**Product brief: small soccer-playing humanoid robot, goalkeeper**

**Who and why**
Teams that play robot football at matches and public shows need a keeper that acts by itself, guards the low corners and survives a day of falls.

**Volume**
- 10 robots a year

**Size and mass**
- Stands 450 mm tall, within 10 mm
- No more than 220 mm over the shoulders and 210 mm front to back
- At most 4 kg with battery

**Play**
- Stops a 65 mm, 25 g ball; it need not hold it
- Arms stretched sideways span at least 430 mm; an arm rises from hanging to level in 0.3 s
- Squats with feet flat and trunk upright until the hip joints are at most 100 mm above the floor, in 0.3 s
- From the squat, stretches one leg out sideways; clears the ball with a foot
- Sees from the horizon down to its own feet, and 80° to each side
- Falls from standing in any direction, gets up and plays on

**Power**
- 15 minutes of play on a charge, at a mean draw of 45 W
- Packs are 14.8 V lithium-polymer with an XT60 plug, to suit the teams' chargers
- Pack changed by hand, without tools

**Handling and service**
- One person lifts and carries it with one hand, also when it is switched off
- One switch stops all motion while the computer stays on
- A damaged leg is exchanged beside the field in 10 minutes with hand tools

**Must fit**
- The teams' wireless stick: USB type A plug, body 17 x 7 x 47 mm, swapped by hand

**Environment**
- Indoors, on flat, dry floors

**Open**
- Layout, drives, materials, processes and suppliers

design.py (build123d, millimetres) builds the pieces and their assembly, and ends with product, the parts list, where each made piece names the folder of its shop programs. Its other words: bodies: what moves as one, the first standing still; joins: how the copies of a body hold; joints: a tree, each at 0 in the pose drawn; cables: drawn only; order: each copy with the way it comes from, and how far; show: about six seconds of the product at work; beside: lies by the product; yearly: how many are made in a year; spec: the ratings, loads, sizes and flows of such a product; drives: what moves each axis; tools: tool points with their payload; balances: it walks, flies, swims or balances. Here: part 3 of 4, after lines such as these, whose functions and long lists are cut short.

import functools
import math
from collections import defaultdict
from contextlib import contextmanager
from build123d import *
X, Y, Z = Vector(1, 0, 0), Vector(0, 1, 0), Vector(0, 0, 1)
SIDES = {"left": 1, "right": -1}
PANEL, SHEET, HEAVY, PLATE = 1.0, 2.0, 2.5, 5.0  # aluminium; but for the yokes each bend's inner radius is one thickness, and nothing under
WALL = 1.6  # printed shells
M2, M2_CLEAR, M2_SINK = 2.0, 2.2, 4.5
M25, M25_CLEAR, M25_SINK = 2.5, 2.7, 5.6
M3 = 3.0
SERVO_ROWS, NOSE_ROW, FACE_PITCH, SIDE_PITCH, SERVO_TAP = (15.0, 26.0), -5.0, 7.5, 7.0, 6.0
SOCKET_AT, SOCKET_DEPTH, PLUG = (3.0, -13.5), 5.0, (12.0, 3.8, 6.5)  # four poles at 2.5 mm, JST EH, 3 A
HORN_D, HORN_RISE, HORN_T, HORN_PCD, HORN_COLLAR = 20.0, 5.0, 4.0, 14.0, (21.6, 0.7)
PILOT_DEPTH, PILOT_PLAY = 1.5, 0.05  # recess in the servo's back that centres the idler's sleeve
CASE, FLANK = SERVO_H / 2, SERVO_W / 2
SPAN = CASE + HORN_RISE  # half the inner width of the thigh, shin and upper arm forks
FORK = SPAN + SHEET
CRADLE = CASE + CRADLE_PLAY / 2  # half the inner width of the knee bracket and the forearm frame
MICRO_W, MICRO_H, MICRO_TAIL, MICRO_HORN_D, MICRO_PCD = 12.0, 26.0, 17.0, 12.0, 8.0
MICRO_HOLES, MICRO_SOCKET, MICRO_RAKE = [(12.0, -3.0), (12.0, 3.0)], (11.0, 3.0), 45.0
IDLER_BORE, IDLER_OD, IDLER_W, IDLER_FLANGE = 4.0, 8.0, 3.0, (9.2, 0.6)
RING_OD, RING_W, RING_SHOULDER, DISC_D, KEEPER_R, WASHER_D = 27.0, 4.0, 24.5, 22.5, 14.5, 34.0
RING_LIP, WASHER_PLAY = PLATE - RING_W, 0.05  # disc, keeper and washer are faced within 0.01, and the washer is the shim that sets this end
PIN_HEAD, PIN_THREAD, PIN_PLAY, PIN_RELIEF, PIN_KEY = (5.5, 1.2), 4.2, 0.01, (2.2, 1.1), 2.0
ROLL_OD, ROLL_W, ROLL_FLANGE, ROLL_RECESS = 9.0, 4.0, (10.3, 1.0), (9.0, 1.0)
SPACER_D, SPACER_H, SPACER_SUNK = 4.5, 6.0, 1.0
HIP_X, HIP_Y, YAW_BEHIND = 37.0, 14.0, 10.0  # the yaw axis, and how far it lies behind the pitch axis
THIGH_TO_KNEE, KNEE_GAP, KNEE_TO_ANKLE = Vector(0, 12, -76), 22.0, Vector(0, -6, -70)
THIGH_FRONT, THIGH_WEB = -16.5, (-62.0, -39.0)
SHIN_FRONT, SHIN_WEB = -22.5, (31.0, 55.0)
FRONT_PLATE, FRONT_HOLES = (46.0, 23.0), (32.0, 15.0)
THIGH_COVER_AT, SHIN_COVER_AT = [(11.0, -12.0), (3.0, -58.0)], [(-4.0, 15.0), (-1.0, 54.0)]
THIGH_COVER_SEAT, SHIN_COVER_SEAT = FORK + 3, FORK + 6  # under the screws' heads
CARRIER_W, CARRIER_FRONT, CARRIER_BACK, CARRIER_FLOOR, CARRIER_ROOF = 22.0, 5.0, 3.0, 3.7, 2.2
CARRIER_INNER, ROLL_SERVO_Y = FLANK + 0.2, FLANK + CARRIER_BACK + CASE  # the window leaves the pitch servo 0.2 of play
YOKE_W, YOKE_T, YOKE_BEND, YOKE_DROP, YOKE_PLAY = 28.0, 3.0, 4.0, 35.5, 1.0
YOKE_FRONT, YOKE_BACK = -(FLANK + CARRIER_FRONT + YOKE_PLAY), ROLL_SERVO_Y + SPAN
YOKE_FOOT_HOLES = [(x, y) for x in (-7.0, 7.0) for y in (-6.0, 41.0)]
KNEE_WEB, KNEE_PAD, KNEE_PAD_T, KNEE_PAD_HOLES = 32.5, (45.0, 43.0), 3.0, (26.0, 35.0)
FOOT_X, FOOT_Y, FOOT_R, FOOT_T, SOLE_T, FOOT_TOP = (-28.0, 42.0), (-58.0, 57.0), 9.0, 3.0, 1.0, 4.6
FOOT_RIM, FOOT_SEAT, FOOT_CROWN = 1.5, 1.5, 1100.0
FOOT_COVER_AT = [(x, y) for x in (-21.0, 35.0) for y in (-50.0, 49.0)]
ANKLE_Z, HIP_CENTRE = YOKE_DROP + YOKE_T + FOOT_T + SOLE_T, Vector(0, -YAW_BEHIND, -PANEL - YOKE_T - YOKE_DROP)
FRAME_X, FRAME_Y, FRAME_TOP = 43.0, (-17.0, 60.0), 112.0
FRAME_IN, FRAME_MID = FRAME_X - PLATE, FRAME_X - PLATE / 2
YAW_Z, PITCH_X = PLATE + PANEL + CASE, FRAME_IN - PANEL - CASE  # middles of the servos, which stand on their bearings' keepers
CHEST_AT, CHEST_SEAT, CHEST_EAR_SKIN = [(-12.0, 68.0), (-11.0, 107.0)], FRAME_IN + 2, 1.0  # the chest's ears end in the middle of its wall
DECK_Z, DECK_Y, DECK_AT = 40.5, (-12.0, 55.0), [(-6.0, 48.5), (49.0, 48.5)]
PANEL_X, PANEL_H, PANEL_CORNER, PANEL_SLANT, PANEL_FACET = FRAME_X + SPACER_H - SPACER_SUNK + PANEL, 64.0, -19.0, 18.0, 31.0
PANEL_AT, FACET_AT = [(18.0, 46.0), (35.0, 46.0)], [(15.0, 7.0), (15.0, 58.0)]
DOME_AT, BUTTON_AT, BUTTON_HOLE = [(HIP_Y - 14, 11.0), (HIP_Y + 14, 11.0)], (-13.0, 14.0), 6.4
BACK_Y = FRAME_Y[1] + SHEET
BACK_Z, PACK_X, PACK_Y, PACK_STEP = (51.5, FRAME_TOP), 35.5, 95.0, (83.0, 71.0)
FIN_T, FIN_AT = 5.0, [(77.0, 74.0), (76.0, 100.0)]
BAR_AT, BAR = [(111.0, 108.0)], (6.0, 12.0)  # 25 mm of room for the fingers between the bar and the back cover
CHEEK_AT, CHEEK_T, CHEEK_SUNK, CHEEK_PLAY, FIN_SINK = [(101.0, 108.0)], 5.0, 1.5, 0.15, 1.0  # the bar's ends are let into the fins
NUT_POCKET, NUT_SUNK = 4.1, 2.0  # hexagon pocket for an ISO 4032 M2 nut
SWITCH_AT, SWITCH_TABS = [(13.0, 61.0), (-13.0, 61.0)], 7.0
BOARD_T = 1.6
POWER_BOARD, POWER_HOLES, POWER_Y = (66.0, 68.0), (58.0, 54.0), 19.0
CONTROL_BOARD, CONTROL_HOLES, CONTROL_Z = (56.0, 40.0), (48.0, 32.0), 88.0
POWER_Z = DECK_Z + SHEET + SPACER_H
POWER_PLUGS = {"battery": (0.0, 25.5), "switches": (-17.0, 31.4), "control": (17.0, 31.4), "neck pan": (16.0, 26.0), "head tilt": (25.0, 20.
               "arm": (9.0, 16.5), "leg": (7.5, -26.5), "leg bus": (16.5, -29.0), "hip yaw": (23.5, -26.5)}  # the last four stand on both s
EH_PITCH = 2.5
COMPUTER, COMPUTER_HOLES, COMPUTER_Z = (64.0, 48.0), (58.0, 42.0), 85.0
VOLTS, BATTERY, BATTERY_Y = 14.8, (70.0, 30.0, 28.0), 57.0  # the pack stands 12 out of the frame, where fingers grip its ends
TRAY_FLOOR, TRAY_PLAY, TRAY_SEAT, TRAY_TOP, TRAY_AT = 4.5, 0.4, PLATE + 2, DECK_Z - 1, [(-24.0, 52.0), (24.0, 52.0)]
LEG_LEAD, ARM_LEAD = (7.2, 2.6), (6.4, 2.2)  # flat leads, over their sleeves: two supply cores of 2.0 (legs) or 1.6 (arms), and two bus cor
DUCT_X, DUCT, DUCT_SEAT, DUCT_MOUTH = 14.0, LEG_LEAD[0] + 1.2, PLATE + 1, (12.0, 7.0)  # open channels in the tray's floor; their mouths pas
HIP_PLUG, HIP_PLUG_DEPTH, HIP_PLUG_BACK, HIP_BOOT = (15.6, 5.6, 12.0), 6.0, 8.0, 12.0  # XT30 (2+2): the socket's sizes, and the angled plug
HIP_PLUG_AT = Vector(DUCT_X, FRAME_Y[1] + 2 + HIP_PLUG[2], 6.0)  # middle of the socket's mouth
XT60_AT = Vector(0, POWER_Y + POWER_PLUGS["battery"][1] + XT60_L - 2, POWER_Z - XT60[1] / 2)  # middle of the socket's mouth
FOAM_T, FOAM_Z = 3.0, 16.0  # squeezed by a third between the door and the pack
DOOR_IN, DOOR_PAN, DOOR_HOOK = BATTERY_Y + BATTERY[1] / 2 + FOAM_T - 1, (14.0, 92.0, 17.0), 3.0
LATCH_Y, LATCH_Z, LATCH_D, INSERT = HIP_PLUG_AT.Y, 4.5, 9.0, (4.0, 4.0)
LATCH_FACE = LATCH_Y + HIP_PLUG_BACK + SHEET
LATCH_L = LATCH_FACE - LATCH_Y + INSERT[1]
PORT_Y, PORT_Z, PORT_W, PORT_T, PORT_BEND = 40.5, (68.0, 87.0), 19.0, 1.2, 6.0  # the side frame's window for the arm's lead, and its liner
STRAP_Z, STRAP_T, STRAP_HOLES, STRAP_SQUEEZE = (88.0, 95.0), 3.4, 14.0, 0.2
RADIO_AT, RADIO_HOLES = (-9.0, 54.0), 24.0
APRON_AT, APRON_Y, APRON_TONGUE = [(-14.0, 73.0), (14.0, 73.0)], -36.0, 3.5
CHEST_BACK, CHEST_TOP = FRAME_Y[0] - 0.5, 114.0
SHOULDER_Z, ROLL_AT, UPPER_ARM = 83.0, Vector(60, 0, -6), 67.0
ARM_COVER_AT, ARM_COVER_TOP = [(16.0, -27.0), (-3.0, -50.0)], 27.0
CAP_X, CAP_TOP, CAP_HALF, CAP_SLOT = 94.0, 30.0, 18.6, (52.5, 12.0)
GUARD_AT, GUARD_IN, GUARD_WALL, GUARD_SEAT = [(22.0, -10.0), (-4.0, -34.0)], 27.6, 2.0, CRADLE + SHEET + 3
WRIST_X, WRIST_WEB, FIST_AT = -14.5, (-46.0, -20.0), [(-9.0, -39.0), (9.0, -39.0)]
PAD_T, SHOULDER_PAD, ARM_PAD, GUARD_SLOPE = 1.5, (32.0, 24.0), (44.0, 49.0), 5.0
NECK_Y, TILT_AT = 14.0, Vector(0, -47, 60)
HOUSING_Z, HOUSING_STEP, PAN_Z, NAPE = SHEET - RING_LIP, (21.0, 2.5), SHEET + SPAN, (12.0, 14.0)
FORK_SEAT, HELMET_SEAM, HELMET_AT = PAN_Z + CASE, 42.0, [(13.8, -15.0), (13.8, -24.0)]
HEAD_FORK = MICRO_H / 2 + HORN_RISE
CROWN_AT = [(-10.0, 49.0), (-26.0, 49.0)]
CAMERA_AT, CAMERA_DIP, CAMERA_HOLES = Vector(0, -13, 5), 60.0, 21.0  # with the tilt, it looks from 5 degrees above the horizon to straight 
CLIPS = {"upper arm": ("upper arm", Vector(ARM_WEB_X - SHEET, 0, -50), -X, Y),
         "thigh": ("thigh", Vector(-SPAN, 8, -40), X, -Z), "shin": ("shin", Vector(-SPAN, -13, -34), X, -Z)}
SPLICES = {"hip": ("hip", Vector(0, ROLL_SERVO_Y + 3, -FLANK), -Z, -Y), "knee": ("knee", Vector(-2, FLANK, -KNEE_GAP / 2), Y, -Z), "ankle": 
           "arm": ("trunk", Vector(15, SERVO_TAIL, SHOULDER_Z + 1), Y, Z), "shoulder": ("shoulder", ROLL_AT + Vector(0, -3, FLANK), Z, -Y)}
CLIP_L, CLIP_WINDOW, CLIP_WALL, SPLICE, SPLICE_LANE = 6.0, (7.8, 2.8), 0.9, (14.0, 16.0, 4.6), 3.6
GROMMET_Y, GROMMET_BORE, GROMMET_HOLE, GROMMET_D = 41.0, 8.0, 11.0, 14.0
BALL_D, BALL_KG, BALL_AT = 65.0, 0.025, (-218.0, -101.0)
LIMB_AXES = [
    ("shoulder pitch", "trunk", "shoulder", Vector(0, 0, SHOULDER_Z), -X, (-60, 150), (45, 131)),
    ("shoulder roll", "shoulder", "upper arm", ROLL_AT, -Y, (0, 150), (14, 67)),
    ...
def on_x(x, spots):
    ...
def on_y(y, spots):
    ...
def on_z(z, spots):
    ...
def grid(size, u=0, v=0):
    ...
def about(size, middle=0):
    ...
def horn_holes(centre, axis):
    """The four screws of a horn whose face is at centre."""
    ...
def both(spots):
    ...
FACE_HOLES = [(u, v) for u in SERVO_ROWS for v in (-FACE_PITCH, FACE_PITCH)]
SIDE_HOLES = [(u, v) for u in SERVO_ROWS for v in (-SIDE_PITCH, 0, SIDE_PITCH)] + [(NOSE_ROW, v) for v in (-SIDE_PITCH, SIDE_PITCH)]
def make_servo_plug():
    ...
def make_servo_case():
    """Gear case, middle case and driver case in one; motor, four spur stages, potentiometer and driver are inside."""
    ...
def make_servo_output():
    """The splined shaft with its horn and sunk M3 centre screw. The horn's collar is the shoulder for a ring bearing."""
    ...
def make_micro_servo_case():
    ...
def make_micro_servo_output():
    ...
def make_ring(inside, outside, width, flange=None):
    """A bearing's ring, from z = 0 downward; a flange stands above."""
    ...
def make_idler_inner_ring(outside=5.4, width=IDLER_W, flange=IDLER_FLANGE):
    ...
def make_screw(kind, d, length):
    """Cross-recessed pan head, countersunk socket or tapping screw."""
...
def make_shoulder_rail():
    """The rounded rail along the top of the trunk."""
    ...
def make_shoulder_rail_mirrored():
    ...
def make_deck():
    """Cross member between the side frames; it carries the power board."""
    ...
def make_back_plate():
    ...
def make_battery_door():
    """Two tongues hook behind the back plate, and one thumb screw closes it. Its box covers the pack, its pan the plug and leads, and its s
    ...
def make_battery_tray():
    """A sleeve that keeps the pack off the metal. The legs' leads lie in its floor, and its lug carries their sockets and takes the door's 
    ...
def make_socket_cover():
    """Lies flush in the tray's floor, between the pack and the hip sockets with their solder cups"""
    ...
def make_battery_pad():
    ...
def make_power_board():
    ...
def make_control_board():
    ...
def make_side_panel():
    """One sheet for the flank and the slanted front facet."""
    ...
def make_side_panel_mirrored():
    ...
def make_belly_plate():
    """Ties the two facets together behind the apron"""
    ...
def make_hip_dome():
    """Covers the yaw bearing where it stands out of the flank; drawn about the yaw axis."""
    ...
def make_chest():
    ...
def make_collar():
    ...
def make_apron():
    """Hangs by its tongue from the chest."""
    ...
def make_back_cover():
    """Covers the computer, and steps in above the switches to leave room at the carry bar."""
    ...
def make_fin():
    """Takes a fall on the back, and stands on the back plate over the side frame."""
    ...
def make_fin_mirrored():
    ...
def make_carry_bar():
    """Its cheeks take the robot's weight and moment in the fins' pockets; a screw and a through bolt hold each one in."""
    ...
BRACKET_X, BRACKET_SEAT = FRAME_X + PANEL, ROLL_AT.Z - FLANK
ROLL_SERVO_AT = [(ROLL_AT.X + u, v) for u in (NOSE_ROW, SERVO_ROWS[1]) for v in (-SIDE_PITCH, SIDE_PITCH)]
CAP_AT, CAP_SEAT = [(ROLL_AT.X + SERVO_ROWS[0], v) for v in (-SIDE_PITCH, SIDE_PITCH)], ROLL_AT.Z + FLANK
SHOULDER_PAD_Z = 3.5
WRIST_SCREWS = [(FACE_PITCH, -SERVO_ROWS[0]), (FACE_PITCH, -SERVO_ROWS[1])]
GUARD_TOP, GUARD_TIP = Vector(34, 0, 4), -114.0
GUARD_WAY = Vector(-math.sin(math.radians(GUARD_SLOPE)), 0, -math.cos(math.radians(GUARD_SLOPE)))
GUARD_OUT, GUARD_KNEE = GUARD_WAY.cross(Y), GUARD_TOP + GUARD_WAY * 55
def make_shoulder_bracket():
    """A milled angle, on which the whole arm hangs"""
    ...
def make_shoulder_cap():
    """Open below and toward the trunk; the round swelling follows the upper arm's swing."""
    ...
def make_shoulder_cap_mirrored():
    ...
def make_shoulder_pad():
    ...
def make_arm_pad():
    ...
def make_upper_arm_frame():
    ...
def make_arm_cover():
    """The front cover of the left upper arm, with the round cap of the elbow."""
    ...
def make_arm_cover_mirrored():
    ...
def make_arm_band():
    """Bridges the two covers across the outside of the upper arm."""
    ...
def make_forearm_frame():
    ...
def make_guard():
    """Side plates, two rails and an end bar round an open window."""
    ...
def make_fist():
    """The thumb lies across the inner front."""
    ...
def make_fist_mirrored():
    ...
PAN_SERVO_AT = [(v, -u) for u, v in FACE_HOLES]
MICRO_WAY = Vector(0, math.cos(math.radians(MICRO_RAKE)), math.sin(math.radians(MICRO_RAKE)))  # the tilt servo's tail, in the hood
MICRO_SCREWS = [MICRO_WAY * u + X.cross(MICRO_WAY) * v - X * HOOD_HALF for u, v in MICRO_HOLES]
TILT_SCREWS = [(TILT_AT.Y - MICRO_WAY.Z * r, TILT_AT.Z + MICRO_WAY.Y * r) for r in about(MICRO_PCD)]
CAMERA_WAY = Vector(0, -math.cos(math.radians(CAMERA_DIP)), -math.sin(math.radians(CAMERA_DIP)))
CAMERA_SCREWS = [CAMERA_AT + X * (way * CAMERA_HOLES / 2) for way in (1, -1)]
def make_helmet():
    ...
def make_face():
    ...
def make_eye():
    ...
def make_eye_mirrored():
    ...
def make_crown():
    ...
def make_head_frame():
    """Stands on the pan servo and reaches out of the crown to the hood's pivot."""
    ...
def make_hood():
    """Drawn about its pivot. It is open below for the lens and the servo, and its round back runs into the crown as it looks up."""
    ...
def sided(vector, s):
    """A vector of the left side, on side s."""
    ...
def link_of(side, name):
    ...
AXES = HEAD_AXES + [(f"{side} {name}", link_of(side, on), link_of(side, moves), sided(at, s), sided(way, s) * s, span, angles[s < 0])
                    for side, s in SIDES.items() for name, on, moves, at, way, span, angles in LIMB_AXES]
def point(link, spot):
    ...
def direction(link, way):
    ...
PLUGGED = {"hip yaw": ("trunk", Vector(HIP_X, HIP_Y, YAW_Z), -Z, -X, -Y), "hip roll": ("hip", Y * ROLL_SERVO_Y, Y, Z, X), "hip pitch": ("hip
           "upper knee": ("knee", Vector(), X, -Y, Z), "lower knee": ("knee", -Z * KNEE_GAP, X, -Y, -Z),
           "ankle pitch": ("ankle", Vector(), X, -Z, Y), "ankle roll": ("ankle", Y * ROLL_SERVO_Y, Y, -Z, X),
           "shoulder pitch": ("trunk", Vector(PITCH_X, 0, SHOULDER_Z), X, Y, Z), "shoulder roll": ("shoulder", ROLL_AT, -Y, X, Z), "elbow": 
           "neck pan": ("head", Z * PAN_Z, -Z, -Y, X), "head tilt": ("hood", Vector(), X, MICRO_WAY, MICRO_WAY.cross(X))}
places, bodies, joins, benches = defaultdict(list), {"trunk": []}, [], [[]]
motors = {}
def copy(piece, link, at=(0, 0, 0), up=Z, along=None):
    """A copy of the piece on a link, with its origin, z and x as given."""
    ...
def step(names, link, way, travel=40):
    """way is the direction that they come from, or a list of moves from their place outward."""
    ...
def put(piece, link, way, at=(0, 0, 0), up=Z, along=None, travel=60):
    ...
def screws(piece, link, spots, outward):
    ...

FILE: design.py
@contextmanager
def group(name, link, way, travel=60):
    """What is built aside, and then put in as one."""
    benches.append([])
    yield
    steps = benches.pop()
    benches[-1].append({"group": name, "steps": steps})
    step([f"@{name}"], link, way, travel)


def servo(axis, link, centre, horn_link, horn_centre, output, tail, way, kind="Servo"):
    """A servo whose case lies on one link and whose horn turns with the next."""
    motors[axis] = [copy(f"{kind} case", link, centre, output, tail), copy(f"{kind} output", horn_link, horn_centre, output, tail)]
    step(motors[axis], link, way, 50)


def socket(axis):
    """Link, floor, long side and way out of the socket that a servo's plug takes."""
    link, centre, output, tail, way = PLUGGED[axis]
    if axis == "head tilt":
        return link, centre + tail * MICRO_SOCKET[0] + output * MICRO_SOCKET[1] + way * (MICRO_W / 2 - SOCKET_DEPTH), output, way
    return link, centre + tail * SOCKET_AT[0] + output * SOCKET_AT[1] + way * (FLANK - SOCKET_DEPTH), way.cross(-output), way


def plug_in(axis, side=None):
    (link, floor, along, way), s = socket(axis), SIDES.get(side, 1)
    plug = put("Servo plug", link_of(side, link) if side else link, sided(way, s), sided(floor, s), sided(way, s), sided(along, s) * s, SOCKET_DEPTH + 1)
    joins.append([plug, motors[f"{side} {axis}" if side else axis][0], "snap"])


def sleeve(axis, link, back, outward):
    """The idler's sleeve is set into the servo's back with retaining compound before the fork goes over it."""
    joins.append([put("Idler sleeve", link, outward, back - outward * PILOT_DEPTH, outward, travel=10), motors[axis][0], "glue"])


def idler(plate, link, face, pin_link, pin_face, outward, kind="Idler"):
    """The bearing is pressed into the bare fork, on an anvil."""
    rings = [copy(f"{kind} outer ring", link, face, outward), copy(f"{kind} inner ring", pin_link, pin_face, outward)]
    step(rings, link, outward, 15)
    joins.append([rings[0], plate, "press"])


def fork_idler(plate, link, pivot, servo_link, servo_pivot, output):
    idler(plate, link, pivot - output * FORK, servo_link, servo_pivot - output * FORK, -output)


def long_pin(link, back, outward):
    put("Idler pin", link, outward, back + outward * (PIN_LIFT - PILOT_DEPTH), outward, travel=20)


def hinge(link, pivot, servo_link, servo_pivot, output):
    """Closes a fork round a servo: four screws into the horn, and the pin through bearing and sleeve. Flange and pin head hold the bearing both ways."""
    screws("Screw M2x5", link, horn_holes(pivot + output * FORK, output), output)
    long_pin(servo_link, servo_pivot - output * CASE, -output)


def ring_bearing(plate, face, link, inner_face, inward, tail, plate_link="trunk"):
    """It is pressed in from the servo's side, and its keeper laid over it."""
    rings = [copy("Ring bearing outer", plate_link, face, inward), copy("Ring bearing inner", link, inner_face, inward)]
    step(rings, plate_link, inward, 15)
    joins.append([rings[0], plate, "press"])
    put("Bearing keeper", plate_link, inward, face, inward, tail, 10)


def thrust_pair(link, face, outward):
    """The disc alone is clamped; the washer lies free beside it."""
    put("Thrust disc", link, outward, face - outward * RING_LIP, outward, travel=15)
    put("Thrust washer", link, outward, face + outward * WASHER_PLAY, outward, travel=15)


def hand(piece, s):
    return piece if s > 0 else f"{piece} mirrored"


def flip(spots, s):
    return [sided(spot, s) for spot in spots]


def stick(piece, place, side, *bases):
    """A clip or a splice, by its adhesive pad."""
    (link, seat, normal, along), s = place, SIDES[side]
    name = put(piece, link_of(side, link), sided(normal, s), sided(seat, s), sided(normal, s), sided(along, s), 8)
    joins.extend([name, base, "glue"] for base in bases)


def board_on_spacers(piece, spots, centre, outward, along):
    step([copy("Spacer", "trunk", spot, outward) for spot in spots], "trunk", outward, 15)
    board = put(piece, "trunk", outward, centre + outward * SPACER_H, outward, along, 30)
    screws("Screw M2x10", "trunk", [spot + outward * (SPACER_H + BOARD_T) for spot in spots], outward)
    return board

def build_trunk():
    pelvis = put("Pelvis", "trunk", Z)
    for side, s in SIDES.items():
        hip = Vector(s * HIP_X, HIP_Y, 0)
        ring_bearing(pelvis, hip + Z * PLATE, f"{side} hip yoke", Z * PLATE, Z, -X * s)
        servo(f"{side} hip yaw", "trunk", hip + Z * YAW_Z, f"{side} hip yoke", Z * YAW_Z, -Z, -X * s, Z)
        plug_in("hip yaw", side)
    screws("Sunk screw M2x10", "trunk", on_z(0, both(YAW_SERVO_AT)), -Z)
    with group("tray", "trunk", Z):
        tray = put("Battery tray", "trunk", Z)
        joins.append([put("Insert", "trunk", Y, (0, LATCH_Y, LATCH_Z), Y, travel=10), tray, "press"])
        joins.extend([put("Hip socket", "trunk", Z, sided(HIP_PLUG_AT, s), Y, -X, 10), tray, "glue"] for s in SIDES.values())
        joins.append([put("Socket cover", "trunk", Z, Z * (PLATE + TRAY_FLOOR), travel=10), tray, "glue"])
    screws("Sunk screw M2x6", "trunk", on_z(TRAY_SEAT, TRAY_AT), Z)
    for side, s in SIDES.items():
        with group(f"{side} side frame", "trunk", X * s):
            frame, centre, axis = put(hand("Side frame", s), "trunk", Z), X * s * PITCH_X, f"{side} shoulder pitch"
            ring_bearing(frame, Vector(s * FRAME_IN, 0, SHOULDER_Z), f"{side} shoulder", X * s * FRAME_IN, -X * s, Y)
            servo(axis, "trunk", centre + Z * SHOULDER_Z, f"{side} shoulder", centre, X * s, Y, -X * s)
            screws("Sunk screw M2x10", "trunk", on_x(s * FRAME_X, PITCH_SERVO_AT), X * s)
            plug_in("shoulder pitch", side)
            stick("Splice", SPLICES["arm"], side, motors[axis][0])
            for piece in ("Lead liner", "Lead strap"):
                put(piece, "trunk", X * s, Y * PORT_Y, along=X * s, travel=15)
            screws("Sunk screw M2x8", "trunk", on_x(s * STRAP_X, STRAP_AT), X * s)
    screws("Sunk screw M2.5x10", "trunk", on_z(0, both(FEET_AT)), -Z)
    with group("power deck", "trunk", -Y, 90):
        put("Deck", "trunk", Z)
        board = board_on_spacers("Power board", on_z(DECK_Z + SHEET, grid(POWER_HOLES, 0, POWER_Y)), Vector(0, POWER_Y, DECK_Z + SHEET), Z, X)
        joins.append([put("Battery socket", "trunk", -Z, XT60_AT, Y, travel=15), board, "solder"])
    for s in SIDES.values():
        screws("Sunk screw M2x8", "trunk", on_x(s * FRAME_X, DECK_AT), X * s)
    top = FRAME_TOP + HEAVY
    with group("neck", "trunk", Z):
        neck, housing = Vector(0, NECK_Y, top), put("Neck housing", "head", Z, Z * HOUSING_Z, Z, -Y)
        ring_bearing(housing, Z * (HOUSING_Z + PLATE), "trunk", neck + Z * (HOUSING_Z + PLATE), Z, -Y, "head")
        servo("neck pan", "head", Z * PAN_Z, "trunk", neck + Z * PAN_Z, -Z, -Y, Z)
        screws("Sunk screw M2x10", "head", on_z(HOUSING_Z, PAN_SERVO_AT[:2]), -Z)
        screws("Sunk screw M2x8", "head", on_z(HOUSING_Z + HOUSING_STEP[1], PAN_SERVO_AT[2:]), -Z)
        thrust_pair("trunk", neck + Z * HOUSING_Z, -Z)
        plate = put("Top plate", "trunk", -Z)
        screws("Screw M2x8", "trunk", horn_holes(neck - Z * HEAVY, Z), -Z)
        joins.append([put("Grommet", "trunk", Z, (0, GROMMET_Y, FRAME_TOP), travel=10), plate, "snap"])
        plug_in("neck pan")
        put("Radio socket", "trunk", Z, (*RADIO_AT, top))
        screws("Screw M2x4", "trunk", on_z(top + 2, RADIO_SCREWS), Z)
    screws("Sunk screw M2x8", "trunk", on_z(top, both(TOP_SCREWS)), Z)
    for s in SIDES.values():
        put(hand("Shoulder rail", s), "trunk", X * s)
    screws("Screw M2x8", "trunk", on_z(top + 1.5, both(RAIL_AT)), Z)
    with group("electronics", "trunk", Y):
        put("Back plate", "trunk", Y)
        board_on_spacers("Control board", on_y(FRAME_Y[1], grid(CONTROL_HOLES, 0, CONTROL_Z)), Vector(0, FRAME_Y[1], CONTROL_Z), -Y, X)
        board_on_spacers("Computer", on_y(BACK_Y, grid(COMPUTER_HOLES, 0, COMPUTER_Z)), Vector(0, BACK_Y, COMPUTER_Z), Y, X)
    screws("Sunk screw M2x8", "trunk", on_y(BACK_Y, both(BACK_SCREWS)), Y)
    cover = put("Back cover", "trunk", Y)
    screws("Screw M2x8", "trunk", on_y(BACK_Y + HEAVY, REAR_AT), Y)
    for piece, (x, z) in zip(("Main switch", "Servo stop switch"), SWITCH_AT):
        joins.append([put(piece, "trunk", Y, (x, PACK_Y, z), Y, travel=25), cover, "snap"])
    with group("fins", "trunk", Y):
        put("Carry bar", "trunk", Z)
        for s in SIDES.values():
            put(hand("Fin", s), "trunk", X * s)
            screws("Long tapping screw", "trunk", on_x(s * (FIN_X - FIN_SINK), BAR_AT), X * s)
            screws("Nut M2", "trunk", on_x(s * (CHEEK_X - CHEEK_T + NUT_SUNK), CHEEK_AT), -X * s)
            screws("Screw M2x8", "trunk", on_x(s * (FIN_X - FIN_SINK), CHEEK_AT), X * s)
    for s in SIDES.values():
        screws("Long tapping screw", "trunk", on_x(s * (FIN_X - FIN_SINK), FIN_AT), X * s)
    with group("chest", "trunk", -Y):
        chest = put("Chest", "trunk", Z)
        joins.append([put("Collar", "trunk", Z, Z * CHEST_TOP), chest, "glue"])
        put("Apron", "trunk", Y)
        screws("Tapping screw", "trunk", on_y(APRON_Y + 2, APRON_AT), Y)
    for s in SIDES.values():
        screws("Tapping screw", "trunk", on_x(s * CHEST_SEAT, CHEST_AT), X * s)
    put("Belly plate", "trunk", -Z, travel=70)
    for side, s in SIDES.items():
        step([copy("Spacer", "trunk", spot, X * s) for spot in on_x(s * (FRAME_X - SPACER_SUNK), PANEL_AT)], "trunk", X * s, 15)
        with group(f"{side} flank", "trunk", X * s):
            panel = put(hand("Side panel", s), "trunk", Z)
            joins.append([put("Hole plug", "trunk", X * s, (s * PANEL_X, *BUTTON_AT), X * s, travel=10), panel, "snap"])
            put("Hip dome", "trunk", X * s, (s * HIP_X, HIP_Y, 0), Z, X * s)
            screws("Tapping screw", "trunk", on_x(s * (PANEL_X - PANEL), DOME_AT), -X * s)
        screws("Screw M2x10", "trunk", on_x(s * PANEL_X, PANEL_AT), X * s)
        screws("Tapping screw", "trunk", flip(FACET_SCREWS, s), sided(FACET_OUT, s))


def close_trunk():
    """With the legs hung, their leads are plugged in, and the pack and its door follow."""
    for k, s in enumerate(SIDES.values(), 1):
        joins.append([put("Hip plug", "trunk", Y, sided(HIP_PLUG_AT, s), Y, -X, 15), f"Hip socket-{k}", "press"])
    put("Battery", "trunk", Y, (0, BATTERY_Y, PLATE + TRAY_FLOOR + BATTERY[2] / 2))
    joins.append([put("Battery plug", "trunk", Y, XT60_AT, Y, travel=20), "Battery socket-1", "press"])
    latch = Vector(0, LATCH_FACE, LATCH_Z)
    with group("door", "trunk", [-Z * (DOOR_HOOK + 0.3), Y * 60]):
        door = put("Battery door", "trunk", Y)
        joins.append([put("Battery pad", "trunk", -Y, (0, DOOR_IN, FOAM_Z), -Y), door, "glue"])
        joins.append([put("Insert", "trunk", Y, latch, Y, travel=10), door, "press"])
    screws("Thumb screw", "trunk", [latch], Y)


def build_head():
    helmet = put("Helmet", "head", Z)
    with group("face", "head", -Y):
        face = put("Face", "head", -Y)
        joins.extend([put(hand("Eye", s), "head", -Y), face, "glue"] for s in SIDES.values())
    joins.append([face, helmet, "glue"])
    with group("head frame", "head", Z):
        idler(put("Head frame", "head", Z), "head", TILT_AT - X * (HEAD_FORK + SHEET), "hood", -X * (HEAD_FORK + SHEET), -X)
    screws("Screw M2x6", "head", on_z(FORK_SEAT + SHEET, PAN_SERVO_AT), Z)
    screws("Tapping screw", "head", on_z(FORK_SEAT + SHEET, both(HELMET_AT)), Z)
    with group("camera", "hood", Z):
        put("Hood", "hood", Z)
        servo("head tilt", "hood", Vector(), "head", TILT_AT, X, MICRO_WAY, -Z, "Micro servo")
        screws("Sunk screw M2x8", "hood", MICRO_SCREWS, -X)
        sleeve("head tilt", "hood", -X * MICRO_H / 2, -X)
        plug_in("head tilt")
        put("Camera", "hood", [CAMERA_WAY * 4.5, -Z * 30], CAMERA_AT, CAMERA_WAY)
        screws("Tapping screw", "hood", [spot - CAMERA_WAY * 0.8 for spot in CAMERA_SCREWS], CAMERA_WAY)
    screws("Screw M2x5", "head", on_x(HEAD_FORK + SHEET, TILT_SCREWS), X)
    long_pin("hood", -X * MICRO_H / 2, -X)
    put("Crown", "head", Y)
    for s in SIDES.values():
        screws("Screw M2x5", "head", on_x(s * (HEAD_FORK + SHEET + 3), CROWN_AT), X * s)
    joins.append([put("Radio stick", "trunk", Z, (*RADIO_AT, FRAME_TOP + HEAVY)), "Radio socket-1", "snap"])


def build_arm(side, s):
    shoulder, upper, fore = (f"{side} {link}" for link in ("shoulder", "upper arm", "forearm"))
    out, pivot, elbow = X * s, sided(ROLL_AT, s), -Z * UPPER_ARM
    thrust_pair(shoulder, out * FRAME_X, out)
    put("Shoulder bracket", shoulder, out, along=out)
    screws("Sunk screw M2x10", shoulder, horn_holes(out * (BRACKET_X + PLATE), X), out)
    servo(f"{side} shoulder roll", shoulder, pivot, upper, Vector(), -Y, out, out)
    screws("Screw M2x10", shoulder, flip(on_z(BRACKET_SEAT - PLATE, ROLL_SERVO_AT), s), -Z)
    sleeve(f"{side} shoulder roll", shoulder, pivot + Y * CASE, Y)
    plug_in("shoulder roll", side)
    stick("Splice", SPLICES["shoulder"], side, motors[f"{side} shoulder roll"][0])
    cap = put(hand("Shoulder cap", s), shoulder, [Z * 5, (out + Z) * 40])
    screws("Screw M2x6", shoulder, flip(on_z(CAP_SEAT + 2, CAP_AT), s), Z)
    joins.append([put("Shoulder pad", shoulder, out, out * CAP_X + Z * SHOULDER_PAD_Z, out, Y), cap, "glue"])
    with group(f"{upper} frame", upper, -Z):
        frame = put("Upper arm frame", upper, -Z, along=out)
        fork_idler(frame, upper, Vector(), shoulder, pivot, -Y)
        fork_idler(frame, upper, elbow, fore, Vector(), -Y)
        stick("Cable clip", CLIPS["upper arm"], side, frame)
    hinge(upper, Vector(), shoulder, pivot, -Y)
    with group(f"{side} forearm", fore, -Z):
        put("Forearm frame", fore, Z, along=out)
        put(hand("Fist", s), fore, -Z)
        screws("Tapping screw", fore, on_x(s * WRIST_X, FIST_AT), -out)
        servo(f"{side} elbow", fore, Vector(), upper, elbow, -Y, -Z, Z)
        for way in (1, -1):
            screws("Screw M2x5", fore, flip(on_y(way * (CRADLE + SHEET), WRIST_SCREWS), s), Y * way)
        sleeve(f"{side} elbow", fore, Y * CASE, Y)
        plug_in("elbow", side)
    hinge(upper, elbow, fore, Vector(), -Y)
    for way in (1, -1):
        put(hand("Arm cover", way * s), upper, -Y * way, along=X * way, travel=10)
        screws("Sunk screw M2x5", upper, flip(on_y(way * (0.5 - ARM_COVER_TOP), ARM_COVER_AT), s), -Y * way)
    joins.append([put("Arm band", upper, out, along=out, travel=15), frame, "glue"])
    guard = put("Guard", fore, out, along=out)
    for way in (1, -1):
        screws("Screw M2x5", fore, flip(on_y(way * GUARD_SEAT, GUARD_AT), s), Y * way)
    pad = put("Arm pad", fore, sided(GUARD_OUT, s), sided(GUARD_TOP + GUARD_WAY * (2 + ARM_PAD[1] / 2), s), sided(GUARD_OUT, s), Y * s)
    joins.append([pad, guard, "glue"])


def cross_joint(side, s, joint, up, pitch_link, pitch_pivot, roll_link):
    """The carrier of hip or ankle with its two servos; up is -z at the ankle, where all is turned over."""
    link, turn = f"{side} {joint}", lambda spots: [Vector(p.X, p.Y, p.Z * up.Z) for p in spots]
    carrier = put("Carrier", link, Z, up=up, along=X * up.Z)
    joins.append([put("Roll sleeve", link, -Y, Y * (CARRIER_NOSE + ROLL_RECESS[1]), -Y, travel=10), carrier, "glue"])
    servo(f"{link} roll", link, Y * ROLL_SERVO_Y, *roll_link, Y, up, Y)
    screws("Sunk screw M2x6", link, turn(on_y(CARRIER_INNER, ROLL_SCREWS)), -Y)
    servo(f"{link} pitch", link, Vector(), pitch_link, pitch_pivot, X * s, up, X * s)
    screws("Sunk screw M2x10", link, turn(on_y(CARRIER_NOSE, PITCH_SCREWS)), -Y)
    put("Carrier bar", link, -up, up=up, along=X * up.Z)
    screws("Screw M2x4", link, turn(on_z(CARRIER_END - PANEL, BAR_SCREWS)), -up)
    sleeve(f"{link} pitch", link, -X * s * CASE, -X * s)
    plug_in(f"{joint} pitch", side)
    plug_in(f"{joint} roll", side)
    stick("Splice", SPLICES[joint], side, motors[f"{link} roll"][0])


def fit_yoke(link, way, centre, carrier, up):
    with group(f"{link} yoke", link, way):
        yoke, face = put("Yoke", link, way, centre, up, X * up.Z), Y * (YOKE_FRONT - YOKE_T)
        idler(yoke, link, centre + face, carrier, face, -Y, "Roll idler")


def close_yoke(link, centre, carrier):
    screws("Sunk screw M2x6", link, horn_holes(centre + Y * (YOKE_BACK + YOKE_T), Y), Y)
    put("Short idler pin", carrier, -Y, Y * (CARRIER_NOSE + ROLL_RECESS[1] - PIN_LIFT), -Y, travel=20)


def leg_link(piece, side, name, origin, front, web, *hinges):
    """A thigh or shin frame with its two idler bearings and its front plate."""
    link = f"{side} {name}"
    with group(f"{link} frame", link, Z):
        frame = put(piece, link, Z, origin)
        for pivot, servo_link, servo_pivot in hinges:
            fork_idler(frame, link, pivot, f"{side} {servo_link}", servo_pivot, X * SIDES[side])
        put("Front plate", link, -Y, origin + Vector(0, front, sum(web) / 2), -Y)
        screws("Screw M2x3", link, [origin + spot for spot in on_y(front - PANEL, grid(FRONT_HOLES, 0, sum(web) / 2))], -Y)
        stick("Cable clip", CLIPS[name], side, frame)


def build_foot(side, s):
    foot, ankle, deck = f"{side} foot", f"{side} ankle", -YOKE_DROP - YOKE_T
    plate = put("Foot plate", foot, Z, Z * (deck - FOOT_T / 2), Z * s, X * s)
    joins.append([put("Sole", foot, -Z, Z * (deck - FOOT_T - SOLE_T / 2), Z * s, X * s), plate, "glue"])
    fit_yoke(foot, Z, Vector(), ankle, -Z)
    screws("Sunk screw M2x6", foot, on_z(-YOKE_DROP, YOKE_FOOT_HOLES), Z)
    put(hand("Foot cover", s), foot, Z, Z * deck)
    screws("Screw M2x4", foot, flip(on_z(deck + FOOT_SEAT, FOOT_COVER_AT), s), Z)
    with group(f"{side} ankle", ankle, Z):
        cross_joint(side, s, "ankle", -Z, f"{side} shin", KNEE_TO_ANKLE, (foot, Y * ROLL_SERVO_Y))
    close_yoke(foot, Vector(), ankle)


def build_knee(side, s):
    knee, out = f"{side} knee", X * s
    put("Knee bracket", knee, Z)
    servo(f"{side} upper knee", knee, Vector(), f"{side} thigh", THIGH_TO_KNEE, out, -Y, Y)
    servo(f"{side} lower knee", knee, -Z * KNEE_GAP, f"{side} shin", Vector(), out, -Y, Y)
    for way in (1, -1):
        screws("Screw M2x5", knee, on_x(way * (CRADLE + SHEET), KNEE_SCREWS), X * way)
    put("Knee pad", knee, -Y)
    screws("Sunk screw M2x5", knee, on_y(KNEE_FACE - KNEE_PAD_T, KNEE_PAD_AT), -Y)
    for axis, z in (("upper knee", 0), ("lower knee", -KNEE_GAP)):
        sleeve(f"{side} {axis}", knee, Z * z - out * CASE, -out)
        plug_in(axis, side)
    stick("Splice", SPLICES["knee"], side, motors[f"{side} upper knee"][0], motors[f"{side} lower knee"][0])


def build_hip(side, s, link, way):
    with group(f"{side} hip", link, way):
        cross_joint(side, s, "hip", Z, f"{side} thigh", Vector(), (f"{side} hip yoke", HIP_CENTRE + Y * ROLL_SERVO_Y))


def build_limb(side, s):
    """Foot, shin, knee and thigh."""
    thigh, knee, shin, ankle = (f"{side} {link}" for link in ("thigh", "knee", "shin", "ankle"))
    out = X * s
    build_foot(side, s)
    leg_link("Shin frame", side, "shin", KNEE_TO_ANKLE, SHIN_FRONT, SHIN_WEB, (KNEE_TO_ANKLE, "ankle", Vector()), (Vector(), "knee", -Z * KNEE_GAP))
    hinge(shin, KNEE_TO_ANKLE, ankle, Vector(), out)
    with group(f"{side} knee", shin, Z):
        build_knee(side, s)
    hinge(shin, Vector(), knee, -Z * KNEE_GAP, out)
    leg_link("Thigh frame", side, "thigh", Vector(), THIGH_FRONT, THIGH_WEB, (THIGH_TO_KNEE, "knee", Vector()), (Vector(), "hip", Vector()))
    hinge(thigh, THIGH_TO_KNEE, knee, Vector(), out)


def close_leg(side, s):
    thigh, shin = f"{side} thigh", f"{side} shin"
    hinge(thigh, Vector(), f"{side} hip", Vector(), X * s)
    for way in (1, -1):
        put(hand("Thigh cover", way), thigh, X * way, travel=15)
        screws("Screw M2x5", thigh, on_x(way * THIGH_COVER_SEAT, THIGH_COVER_AT), X * way)
        put(hand("Shin cover", way), shin, X * way, KNEE_TO_ANKLE, travel=15)
        screws("Screw M2x8", shin, [KNEE_TO_ANKLE + spot for spot in on_x(way * SHIN_COVER_SEAT, SHIN_COVER_AT)], X * way)


def hang_yoke(side):
    link = f"{side} hip yoke"
    thrust_pair(link, Vector(), -Z)
    fit_yoke(link, -Z, HIP_CENTRE, f"{side} hip", Z)
    screws("Sunk screw M2x8", link, [HIP_CENTRE + spot for spot in YAW_SCREWS], -Z)
    return link


def build_stretched_leg(side, s):
    """The hip goes into its yoke first, and the limb onto the hip."""
    link = hang_yoke(side)
    build_hip(side, s, link, -Z)
    close_yoke(link, HIP_CENTRE, f"{side} hip")
    with group(f"{side} leg", f"{side} thigh", Y - Z):
        build_limb(side, s)
    close_leg(side, s)


def build_folded_leg(side, s):
    """It is finished aside, and hung into its yoke."""
    link = hang_yoke(side)
    with group(f"{side} leg", link, -Z):
        build_limb(side, s)
        build_hip(side, s, f"{side} thigh", Z)
        close_leg(side, s)
    close_yoke(link, HIP_CENTRE, f"{side} hip")


build_trunk()
build_head()
for side, s in SIDES.items():
    build_arm(side, s)
build_stretched_leg("right", -1)
build_folded_leg("left", 1)
close_trunk()
places["Ball"].append(Location((*BALL_AT, BALL_D / 2), X, -50))
benches[0].append({"put": ["Ball-1"], "from": [0, -1, 0], "travel": 80})


def copies(piece, shape):
    return [place * shape for place in places[piece]]


if __name__ == "__main__":
    assembly = Compound(children=[
        *copies("Pelvis", make_pelvis()),  # Pelvis
        *copies("Side frame", make_side_frame()),  # Side frame
        *copies("Side frame mirrored", make_side_frame_mirrored()),  # Side frame mirrored
        *copies("Carrier", make_carrier()),  # Carrier
        *copies("Foot plate", make_foot_plate()),  # Foot plate
        *copies("Top plate", make_top_plate()),  # Top plate
        *copies("Deck", make_deck()),  # Deck
        *copies("Back plate", make_back_plate()),  # Back plate
        *copies("Side panel", make_side_panel()),  # Side panel
        *copies("Side panel mirrored", make_side_panel_mirrored()),  # Side panel mirrored
        *copies("Yoke", make_yoke()),  # Yoke
        *copies("Carrier bar", make_carrier_bar()),  # Carrier bar
        *copies("Thigh frame", make_thigh_frame()),  # Thigh frame
        *copies("Shin frame", make_shin_frame()),  # Shin frame
        *copies("Front plate", make_front_plate()),  # Front plate
        *copies("Knee bracket", make_knee_bracket()),  # Knee bracket
        *copies("Shoulder bracket", make_shoulder_bracket()),  # Shoulder bracket
        *copies("Upper arm frame", make_upper_arm_frame()),  # Upper arm frame
        *copies("Forearm frame", make_forearm_frame()),  # Forearm frame
        *copies("Head frame", make_head_frame()),  # Head frame
        *copies("Thrust disc", make_thrust_disc()),  # Thrust disc
        *copies("Thrust washer", make_thrust_washer()),  # Thrust washer
        *copies("Bearing keeper", make_bearing_keeper()),  # Bearing keeper
        *copies("Neck housing", make_neck_housing()),  # Neck housing
        *copies("Idler pin", make_idler_pin()),  # Idler pin
        *copies("Short idler pin", make_short_idler_pin()),  # Short idler pin
        *copies("Idler sleeve", make_idler_sleeve()),  # Idler sleeve
        *copies("Roll sleeve", make_roll_sleeve()),  # Roll sleeve
        *copies("Spacer", make_spacer()),  # Spacer
        *copies("Helmet", make_helmet()),  # Helmet
        *copies("Crown", make_crown()),  # Crown
        *copies("Hood", make_hood()),  # Hood
        *copies("Shoulder rail", make_shoulder_rail()),  # Shoulder rail
        *copies("Shoulder rail mirrored", make_shoulder_rail_mirrored()),  # Shoulder rail mirrored
        *copies("Belly plate", make_belly_plate()),  # Belly plate
        *copies("Hip dome", make_hip_dome()),  # Hip dome
        *copies("Back cover", make_back_cover()),  # Back cover
        *copies("Fin", make_fin()),  # Fin
        *copies("Fin mirrored", make_fin_mirrored()),  # Fin mirrored
        *copies("Carry bar", make_carry_bar()),  # Carry bar
        *copies("Lead liner", make_lead_liner()),  # Lead liner
        *copies("Lead strap", make_lead_strap()),  # Lead strap
        *copies("Battery tray", make_battery_tray()),  # Battery tray
        *copies("Battery door", make_battery_door()),  # Battery door
        *copies("Shoulder cap", make_shoulder_cap()),  # Shoulder cap
        *copies("Shoulder cap mirrored", make_shoulder_cap_mirrored()),  # Shoulder cap mirrored
        *copies("Arm cover", make_arm_cover()),  # Arm cover
        *copies("Arm cover mirrored", make_arm_cover_mirrored()),  # Arm cover mirrored
        *copies("Arm band", make_arm_band()),  # Arm band
        *copies("Guard", make_guard()),  # Guard
        *copies("Thigh cover", make_thigh_cover()),  # Thigh cover
        *copies("Thigh cover mirrored", make_thigh_cover_mirrored()),  # Thigh cover mirrored
        *copies("Shin cover", make_shin_cover()),  # Shin cover
        *copies("Shin cover mirrored", make_shin_cover_mirrored()),  # Shin cover mirrored
        *copies("Knee pad", make_knee_pad()),  # Knee pad
        *copies("Foot cover", make_foot_cover()),  # Foot cover
        *copies("Foot cover mirrored", make_foot_cover_mirrored()),  # Foot cover mirrored
        *copies("Face", make_face()),  # Face
        *copies("Fist", make_fist()),  # Fist
        *copies("Fist mirrored", make_fist_mirrored()),  # Fist mirrored
        *copies("Eye", make_eye()),  # Eye
        *copies("Eye mirrored", make_eye_mirrored()),  # Eye mirrored
        *copies("Chest", make_chest()),  # Chest
        *copies("Apron", make_apron()),  # Apron
        *copies("Collar", make_collar()),  # Collar
        *copies("Shoulder pad", make_shoulder_pad()),  # Shoulder pad
        *copies("Arm pad", make_arm_pad()),  # Arm pad
        *copies("Sole", make_sole()),  # Sole
        *copies("Socket cover", make_socket_cover()),  # Socket cover
        *copies("Battery pad", make_battery_pad()),  # Battery pad
        *copies("Power board", make_power_board()),  # Power board
        *copies("Control board", make_control_board()),  # Control board
        *copies("Servo case", make_servo_case()),  # Servo case
        *copies("Servo output", make_servo_output()),  # Servo output
        *copies("Micro servo case", make_micro_servo_case()),  # Micro servo case
        *copies("Micro servo output", make_micro_servo_output()),  # Micro servo output
        *copies("Idler outer ring", make_ring(6.6, IDLER_OD, IDLER_W, IDLER_FLANGE)),  # Idler outer ring
        *copies("Idler inner ring", make_idler_inner_ring()),  # Idler inner ring
        *copies("Roll idler outer ring", make_ring(7.5, ROLL_OD, ROLL_W, ROLL_FLANGE)),  # Roll idler outer ring
        *copies("Roll idler inner ring", make_idler_inner_ring(5.6, ROLL_W, ROLL_FLANGE)),  # Roll idler inner ring
        *copies("Ring bearing outer", make_ring(24.2, RING_OD, RING_W)),  # Ring bearing outer
        *copies("Ring bearing inner", make_ring(HORN_D, 22.8, RING_W)),  # Ring bearing inner
        *copies("Battery", make_battery()),  # Battery
        *copies("Computer", make_computer()),  # Computer
        *copies("Camera", make_camera()),  # Camera
        *copies("Radio socket", make_radio_socket()),  # Radio socket
        *copies("Radio stick", make_radio_stick()),  # Radio stick
        *copies("Main switch", make_switch()),  # Main switch
        *copies("Servo stop switch", make_switch()),  # Servo stop switch
        *copies("Ball", make_ball()),  # Ball
        *copies("Cable clip", make_cable_clip()),  # Cable clip
        *copies("Grommet", make_grommet()),  # Grommet

        *copies("Battery socket", make_battery_socket()),  # Battery socket
        *copies("Battery plug", make_battery_plug()),  # Battery plug
        *copies("Hip socket", make_hip_socket()),  # Hip socket
        *copies("Hip plug", make_hip_plug()),  # Hip plug
        *copies("Servo plug", make_servo_plug()),  # Servo plug
        *copies("Splice", make_splice()),  # Splice
        *copies("Hole plug", make_hole_plug()),  # Hole plug
        *copies("Insert", make_insert()),  # Insert
        *copies("Thumb screw", make_thumb_screw()),  # Thumb screw
        *copies("Tapping screw", make_screw("tapping", 2.2, 6.5)),  # Tapping screw
        *copies("Long tapping screw", make_screw("tapping", 2.2, 13)),  # Long tapping screw
        *copies("Nut M2", make_nut()),  # Nut M2
        *copies("Screw M2x3", make_screw("pan", M2, 3)),  # Screw M2x3
        *copies("Screw M2x4", make_screw("pan", M2, 4)),  # Screw M2x4
        *copies("Screw M2x5", make_screw("pan", M2, 5)),  # Screw M2x5
        *copies("Screw M2x6", make_screw("pan", M2, 6)),  # Screw M2x6
        *copies("Screw M2x8", make_screw("pan", M2, 8)),  # Screw M2x8
        *copies("Screw M2x10", make_screw("pan", M2, 10)),  # Screw M2x10
        *copies("Sunk screw M2x5", make_screw("sunk", M2, 5)),  # Sunk screw M2x5
        *copies("Sunk screw M2x6", make_screw("sunk", M2, 6)),  # Sunk screw M2x6
        *copies("Sunk screw M2x8", make_screw("sunk", M2, 8)),  # Sunk screw M2x8
        *copies("Sunk screw M2x10", make_screw("sunk", M2, 10)),  # Sunk screw M2x10
        *copies("Sunk screw M2.5x10", make_screw("sunk", M25, 10)),  # Sunk screw M2.5x10
    ])

# ---------------------------------------------------------------- the product

ALLOY, FOLDED, ANODISED, BLACK = "aluminium 6061-T6", "aluminium 5052-H32", "#191b1f anodised", "#191b1f paint"
SERVO = "bus servo 41 x 21 x 33, 14.8 V, 4 N m, 430 deg/s, metal gears, potentiometer, RS-485, overload cut-out, with collared horn"
MICRO_SERVO = "micro bus servo 23 x 12 x 26, 14.8 V, 0.5 N m, 430 deg/s, RS-485, with horn"
IDLER, ROLL_IDLER, RING = "flanged ball bearing MF84ZZ 4 x 8 x 3", "flanged ball bearing F684ZZ 4 x 9 x 4", "thin-section ball bearing 6704ZZ 20 x 27 x 4"
SWITCH = {"bought": "snap-in rocker switch 19 x 13, 24 V DC 6 A", "finish": "black plastic", "material": "PA6", "grams": 4}


def made(material, finish, *names):
    return {name: {"folder": name.lower().replace(" ", "_"), "material": material, "finish": finish} for name in names}


def tapped(spots, outward, d, depth):
    return [{"male": False, "d": d, "pitch": {M2: 0.4, M3: 0.5}[d], "from": list(spot), "to": list(spot - outward * depth)} for spot in spots]


def unit(name, finish, material, grams, **more):
    return {"bought": name, "finish": finish, "material": material, "grams": grams, **more}


pin_thread = [{"male": True, "d": M3, "pitch": 0.5, "from": [0, 0, -PIN_RELIEF[1]], "to": [0, 0, -PIN_THREAD]}]
case_threads = tapped([Z * (PILOT_DEPTH - CASE)], -Z, M3, SERVO_TAP)
for way in (1, -1):
    case_threads += tapped(on_z(way * CASE, FACE_HOLES), Z * way, M2, SERVO_TAP) + tapped(on_y(way * FLANK, SIDE_HOLES), Y * way, M2, SERVO_TAP)

pieces = {
    **made(ALLOY, ANODISED, "Pelvis", "Side frame", "Side frame mirrored", "Carrier", "Shoulder bracket", "Foot plate", "Neck housing"),
    **made(FOLDED, ANODISED, "Top plate", "Deck", "Back plate", "Side panel", "Side panel mirrored", "Yoke", "Carrier bar", "Thigh frame",
           "Shin frame", "Front plate", "Knee bracket", "Upper arm frame", "Forearm frame", "Head frame", "Thrust disc", "Bearing keeper"),
    **made("acetal (POM)", "black plastic", "Thrust washer"),
    **made("stainless steel 303", "stainless steel", "Idler pin", "Short idler pin", "Idler sleeve", "Roll sleeve"),
    **made("brass C360", "brass", "Spacer"),
    **made("PA12", BLACK, "Helmet", "Crown", "Hood", "Shoulder rail", "Shoulder rail mirrored", "Belly plate", "Hip dome", "Back cover", "Fin", "Fin mirrored",
           "Carry bar", "Lead liner", "Lead strap", "Battery tray", "Battery door", "Shoulder cap", "Shoulder cap mirrored",
           "Arm cover", "Arm cover mirrored", "Arm band", "Guard", "Thigh cover",
           "Thigh cover mirrored", "Shin cover", "Shin cover mirrored", "Knee pad", "Foot cover", "Foot cover mirrored"),
    **made("PA12", "#f2f1e8 paint", "Face", "Fist", "Fist mirrored"),
    **made("resin", "#2c302c plastic", "Eye", "Eye mirrored"),
    **made("PA12", "#1aa9a4 paint", "Chest"),
    **made("PA12", "#2a9a7c paint", "Apron"),
    **made("ABS", "white plastic", "Collar"),
    **made("ABS", "black plastic", "Socket cover"),
    **made("ABS", "#62bfd8 plastic", "Shoulder pad", "Arm pad"),
    **made("rubber", "black rubber", "Sole"),
    **made("foam", "dark grey foam", "Battery pad"),
    **made("FR4", "green plastic", "Power board", "Control board"),
    "Servo case": unit(SERVO, "#202329 paint", ALLOY, 53, threads=case_threads),
    "Servo output": unit(SERVO, "aluminium", ALLOY, 7, threads=tapped(horn_holes(Z * SPAN, Z), Z, M2, HORN_T)),
    "Micro servo case": unit(MICRO_SERVO, "#202329 paint", ALLOY, 16, threads=tapped([Z * (PILOT_DEPTH - MICRO_H / 2)], -Z, M3, SERVO_TAP) + tapped(on_z(-MICRO_H / 2, MICRO_HOLES), -Z, M2, SERVO_TAP)),
    "Micro servo output": unit(MICRO_SERVO, "aluminium", ALLOY, 2, threads=tapped(on_z(HEAD_FORK, [(0, -MICRO_PCD / 2), (0, MICRO_PCD / 2)]), Z, M2, HORN_T)),
    "Idler outer ring": unit(IDLER, "steel", "bearing steel 100Cr6", 0.4),
    "Idler inner ring": unit(IDLER, "steel", "bearing steel 100Cr6", 0.25),
    "Roll idler outer ring": unit(ROLL_IDLER, "steel", "bearing steel 100Cr6", 0.7),
    "Roll idler inner ring": unit(ROLL_IDLER, "steel", "bearing steel 100Cr6", 0.4),
    "Ring bearing outer": unit(RING, "steel", "bearing steel 100Cr6", 3.2),
    "Ring bearing inner": unit(RING, "steel", "bearing steel 100Cr6", 2.6),
    "Battery": unit("hard-case lithium-polymer battery pack 14.8 V 1000 mAh 75C, with protection circuit and thermistor", "#3a56a8 plastic", "ABS", 125),
    "Computer": unit("single-board computer 500 MHz, 5 V 5 W, with heat sink", "#1d5a3a plastic", "FR4", 70),
    "Camera": unit("USB board camera 5 V 0.5 W with M12 x 0.5 wide-angle lens", "#3a3d44 plastic", "ABS", 8),
    "Radio socket": unit("USB type A flange socket", "black plastic", "PBT-GF30", 4),
    "Radio stick": unit("USB wireless LAN stick 5 V 1 W", "black plastic", "ABS", 10),
    "Main switch": SWITCH,
    "Servo stop switch": SWITCH,
    "Ball": unit("toy football 65 mm", "white plastic", "foam", 1000 * BALL_KG, prop=True),
    "Cable clip": unit("self-adhesive clip for flat cable 7.5 x 2.7", "black plastic", "PA6", 0.2),
    "Grommet": unit("split rubber grommet 8 x 11 x 2.5", "black rubber", "rubber", 0.4),
    "Battery socket": unit("XT60PW-M board socket, 30 A, 60 A peak", "#e0b020 plastic", "PA6", 4),
    "Battery plug": unit("XT60H-F plug, 30 A, 60 A peak", "#e0b020 plastic", "PA6", 4),
    "Hip socket": unit("XT30 (2+2) socket, 15 A, 30 A peak, with two signal poles", "black plastic", "PA6", 1.5),
    "Hip plug": unit("angled XT30 (2+2) plug, 15 A, 30 A peak, with two signal poles and a moulded strain-relief boot", "black plastic", "PA6", 2.5),
    "Servo plug": unit("keyed crimp plug JST EHR-4, 3 A", "#d8d6cc plastic", "PA6", 0.3),
    "Splice": unit("four-pole crimp splice 25 A in a moulded sleeve, with adhesive pad", "black plastic", "PA6", 1.9),
    "Hole plug": unit("snap-in hole plug 6.4", "black plastic", "PA6", 0.2),
    "Insert": {"bought": "INSERT M3x4", "finish": "brass"},
    "Thumb screw": unit("captive knurled thumb screw M3 x 14", "stainless steel", "stainless steel 303", 4.5,
                        threads=[{"male": True, "d": M3, "pitch": 0.5, "from": [0, 0, INSERT[1] - LATCH_L], "to": [0, 0, -LATCH_L]}]),
    "Tapping screw": {"bought": "TAPPING 2.2x6.5", "finish": "blackened steel"},
    "Long tapping screw": {"bought": "TAPPING 2.2x13", "finish": "blackened steel"},
    "Nut M2": {"bought": "ISO4032 M2", "finish": "steel"},
    **{f"Screw M2x{length}": {"bought": f"ISO7045 M2x{length}", "finish": "blackened steel"} for length in (3, 4, 5, 6, 8, 10)},
    **{f"Sunk screw {size}": {"bought": f"ISO10642 {size}", "finish": "blackened steel"} for size in ("M2x5", "M2x6", "M2x8", "M2x10", "M2.5x10")},
}
pieces["Idler pin"]["threads"] = pieces["Short idler pin"]["threads"] = pin_thread
pieces["Carrier"]["threads"] = tapped([Y * (CARRIER_NOSE + ROLL_RECESS[1])], -Y, M3, CARRIER_FRONT - ROLL_RECESS[1])


def posture(angles):
    return {name: angles[name] - block for name, *_, block in AXES if name in angles}


def limb(side, first, *angles):
    """Angles for a run of that side's axes, from the one named."""
    names = [axis[0] for axis in LIMB_AXES]
    return {f"{side} {name}": angle for name, angle in zip(names[names.index(first):], angles)}


def arm(side, pitch, roll, elbow):
    return limb(side, "shoulder pitch", pitch, roll, elbow)


def leg(side, *angles):
    return limb(side, "hip yaw", *angles)


def look(pan, tilt):
    return {"neck pan": pan, "head tilt": tilt}


BLOCK = {name: angle for name, *_, angle in AXES}
SPREAD = dict.fromkeys(BLOCK, 0)
for side in SIDES:
    SPREAD |= arm(side, 90, 70, 0) | leg(side, 0, 23, 30)

STEP_OUT = [leg("left", -1, 0, 93, 88, 87, 90, 25), leg("left", 2, 32, 86, 82, 80, 83, 25), leg("left", 1, 42, 64, 61, 61, 59, 11), leg("left", 1, 46, 36, 56, 53, 43, 23)]
LEG_READY = leg("right", 70, -13, 130, 3, 22, -70, -10)
KEEPING = [
    (0.6, look(-50, -30) | arm("left", 85, 35, 60)),
    (0.2, STEP_OUT[0]),
    (0.4, STEP_OUT[1] | LEG_READY | look(-15, -45) | arm("left", 110, 55, 30)),
    (0.4, STEP_OUT[2] | look(30, -50) | arm("left", 110, 55, 10) | arm("right", 120, 45, 60)),
    (0.3, STEP_OUT[3] | look(55, -40) | arm("left", 70, 55, 0) | arm("right", 105, 35, 80)),
    (0.3, leg("left", 1, 46, 33, 46, 39, 24, 68) | arm("left", 50, 60, 0)),
    (0.9, look(0, -62) | arm("left", 150, 75, 20) | arm("right", 150, 55, 30) | leg("right", 70, -11, 130, 2, 16, -72, -6)),
    (0.4, look(-55, 0) | arm("right", 150, 30, 30) | leg("right", 70, -12, 130, 0, 3, -68, -12)),
    (0.7, STEP_OUT[3] | LEG_READY | look(-20, -35) | arm("left", 110, 60, 30) | arm("right", 131, 60, 4)),
    (0.3, STEP_OUT[2]),
    (0.4, STEP_OUT[1]),
    (0.4, BLOCK | STEP_OUT[0] | arm("left", 85, 35, 60)),
    (0.2, BLOCK | arm("left", 85, 35, 60)),
    (0.5, BLOCK),
]


# Each range holds with the limbs spread. The controller also keeps limits between axes: a thigh rises past 90 degrees only when it is
# turned out from the apron, a leg turns out past 60 degrees only with the other spread, hip and ankle roll far only at a small pitch,
# and a hanging arm stays 15 degrees off the thigh
def joint(name, on, moves, at, way, span, angle):
    side = name.split()[0]
    aside = {f"{side} hip roll": leg(side, 0, 0, 0), f"{side} hip pitch": leg(side, 75, 5) | arm(side, 90, 120, 0)}
    spread = SPREAD | aside.get(name, {})
    return {"name": name, "type": "hinge", "on": on, "moves": moves, "at": point(on, at), "axis": direction(on, way), "range": [span[0] - angle, span[1] - angle],
            "after": {other: turn for other, turn in posture(spread).items() if other != name}}


def drive(name):
    """Peak is the servo's stall torque, and half of it is taken as rated."""
    rated, peak = (0.25, 0.5) if name == "head tilt" else (2, 4)
    return {"joint": name, "by": motors[name], "rated": rated, "peak": peak, "speed": 430}


# Supply rails, drivers and leads
#   Each servo holds its own H-bridge, potentiometer and overload cut-out, and draws 1.5 A at rated torque and 3 A at stall (the micro servo 0.4 A).
#   All 22 at rated torque take 32 A. All 22 stalled take 55 A, as pack and wiring (35 milliohms) then drop to 12.9 V. There are no brakes and no fan.
#   Pack, 14.8 V, 75 A -> 2.5 mm2 -> XT60, 60 A peak -> 30 A blade fuse (it holds 33 A for good, and 55 A for about a second) -> 1 milliohm shunt
#   -> three P-channel transistors -> servo rail, 14.8 V, 60 A peak.
#   Pack -> 2 A fuse -> main switch -> step-down converter -> logic rail, 5 V, 2 A: computer (with camera and radio on its USB) and control board.
#   Main switch -> servo stop switch -> the transistors' gates: the stop cuts all 22 drives, and neither it nor the blade fuse cuts the computer.
#   The servos hang on one RS-485 bus by four PTFE cores (0 V, 14.8 V, and A and B of 0.35 mm2) laid flat in a braided sleeve. No servo passes current on: each has its own 3 A plug
#   on 0.35 mm2, which branches off at a splice or at the power board. The chains' fuses hold at stall, and open only at a short circuit.
#     each leg, 20 A fuse: 9 A rated and 18 A at stall by an XT30 plug (15 A, 30 A peak; the bus by a two-pole EH plug) and 1.5 mm2 to the hip socket on
#       the tray, and from the hip plug to the splices at hip (roll, pitch), knee (upper, lower) and ankle (pitch, roll); the hip yaw by a plug of its own
#     each arm, 10 A fuse: 9 A at stall by a 10 A VH plug and 0.75 mm2 to the splices in the trunk (shoulder pitch) and the shoulder (roll, elbow)
#     head, 4 A fuse: neck pan and head tilt, each by a plug of its own
#   The control board masters, terminates and biases the bus, reads gyros, accelerometer, pack voltage and the shunt's amplifier, eases the servos' torque when the
#   rail's mean passes 30 A, and takes its orders from the computer over the serial lead. A TVS array at its plug guards the bus driver.
#   Each lead that crosses a joint has a loop for its whole range. A leg's lead is a loom of its own, which unplugs behind the battery door: it leaves its
#   plug's boot behind the yokes' swing, enters the hip below the roll axis, and passes each pitch axis in the 5 mm between servo and fork. An arm's lead
#   leaves the trunk through a liner, is clamped there by a strap, and has 120 mm of free loop to the splice under the shoulder cap.
LEG_BUS, ARM_BUS, BUS, PACK_WIRE, SIGNAL = LEG_LEAD[1], ARM_LEAD[1], 1.3, 3.5, 1.6
MATED = {"leg": 18.0, "arm": 16.5}  # heights of the plugged sockets; the small ones stand 8 high
DUCT_Z = DUCT_SEAT + LEG_BUS / 2 + 0.1
DUCT_LANES = {"supply lane": DUCT_X, "bus lane": DUCT_X + 2.6}
HIP_BOOT_END = "trunk", HIP_PLUG_AT + Vector(0, HIP_PLUG_BACK / 2, -HIP_PLUG[1] / 2 - HIP_BOOT), -Z


def lead(d, colour, first, *route, side="left"):
    """A lead from one socket (link, place, way out, height of its plug) to another, through lists of places on the links (or one for each side), and named clips or lanes."""
    s, stops = SIDES[side], run_out(*first)
    for part in [part[side] if isinstance(part, dict) else part for part in route[:-1]]:
        stops += held(part) if isinstance(part, str) else [(link, Vector(spot), None) for link, *spots in part for spot in spots]
    stops += [(link, spot, -way) for link, spot, way in run_out(*route[-1])[::-1]]
    links = [link if link in ("trunk", "head", "hood") else f"{side} {link}" for link, *_ in stops]
    spots = [Vector(point(link, sided(stop[1], s))) for link, stop in zip(links, stops)]
    between = lambda k: list(((spots[k] - spots[k - 1]).normalized() + (spots[k + 1] - spots[k]).normalized()).normalized())
    heads = [between(k) if way is None else direction(links[k], sided(way, s)) for k, (*_, way) in enumerate(stops)]
    return {"d": d, "finish": f"{colour} rubber", "through": [[link, list(spot), head] for link, spot, head in zip(links, spots, heads)]}


def run_out(link, spot, way, height=0):
    return [(link, spot, way)] + [(link, spot + way * height, way)] * (height > 0)


def held(name):
    if name in DUCT_LANES:
        return [("trunk", Vector(DUCT_LANES[name], BATTERY_Y - BATTERY[1] / 2 - WALL, DUCT_Z), Y)]
    if name == "strap":  # over the liner's saddle, and up through the groove
        centre, reach = Vector(FRAME_X + PORT_T - PORT_BEND, PORT_Y, STRAP_Z[0]), PORT_BEND + ARM_BUS / 2
        saddle = [("trunk", centre + Y.cross(way) * reach, way) for way in (X, (X + Z).normalized(), Z)]
        return saddle + [("trunk", Vector(centre.X + reach, PORT_Y, STRAP_Z[1]), Z)]
    link, seat, normal, along = CLIPS[name]
    return [(link, seat + normal * (CLIP_WALL + CLIP_WINDOW[1] / 2) + along * end, along) for end in about(CLIP_L)]


def servo_plug(axis):
    link, floor, _, way = socket(axis)
    return link, floor + way * PLUG[2], way


def splice(name, end, lane=0):
    """Its first (-1) or last (1) end takes one lead in its middle, or two side by side."""
    link, seat, normal, along = SPLICES[name]
    return link, seat + normal * SPLICE[2] / 2 + along * (end * SPLICE[0] / 2) + normal.cross(along) * (lane * SPLICE_LANE), along * end


def hip_socket(lane):
    return "trunk", Vector(DUCT_LANES[lane], HIP_PLUG_AT.Y - HIP_PLUG[2], DUCT_Z), -Y


def power_plug(name, pin=0):
    (x, y), under = POWER_PLUGS[name], name in ("leg", "leg bus", "hip yaw")
    return "trunk", Vector(x + pin * EH_PITCH, POWER_Y + y, POWER_Z + BOARD_T * (not under)), -Z if under else Z, MATED.get(name, 8)
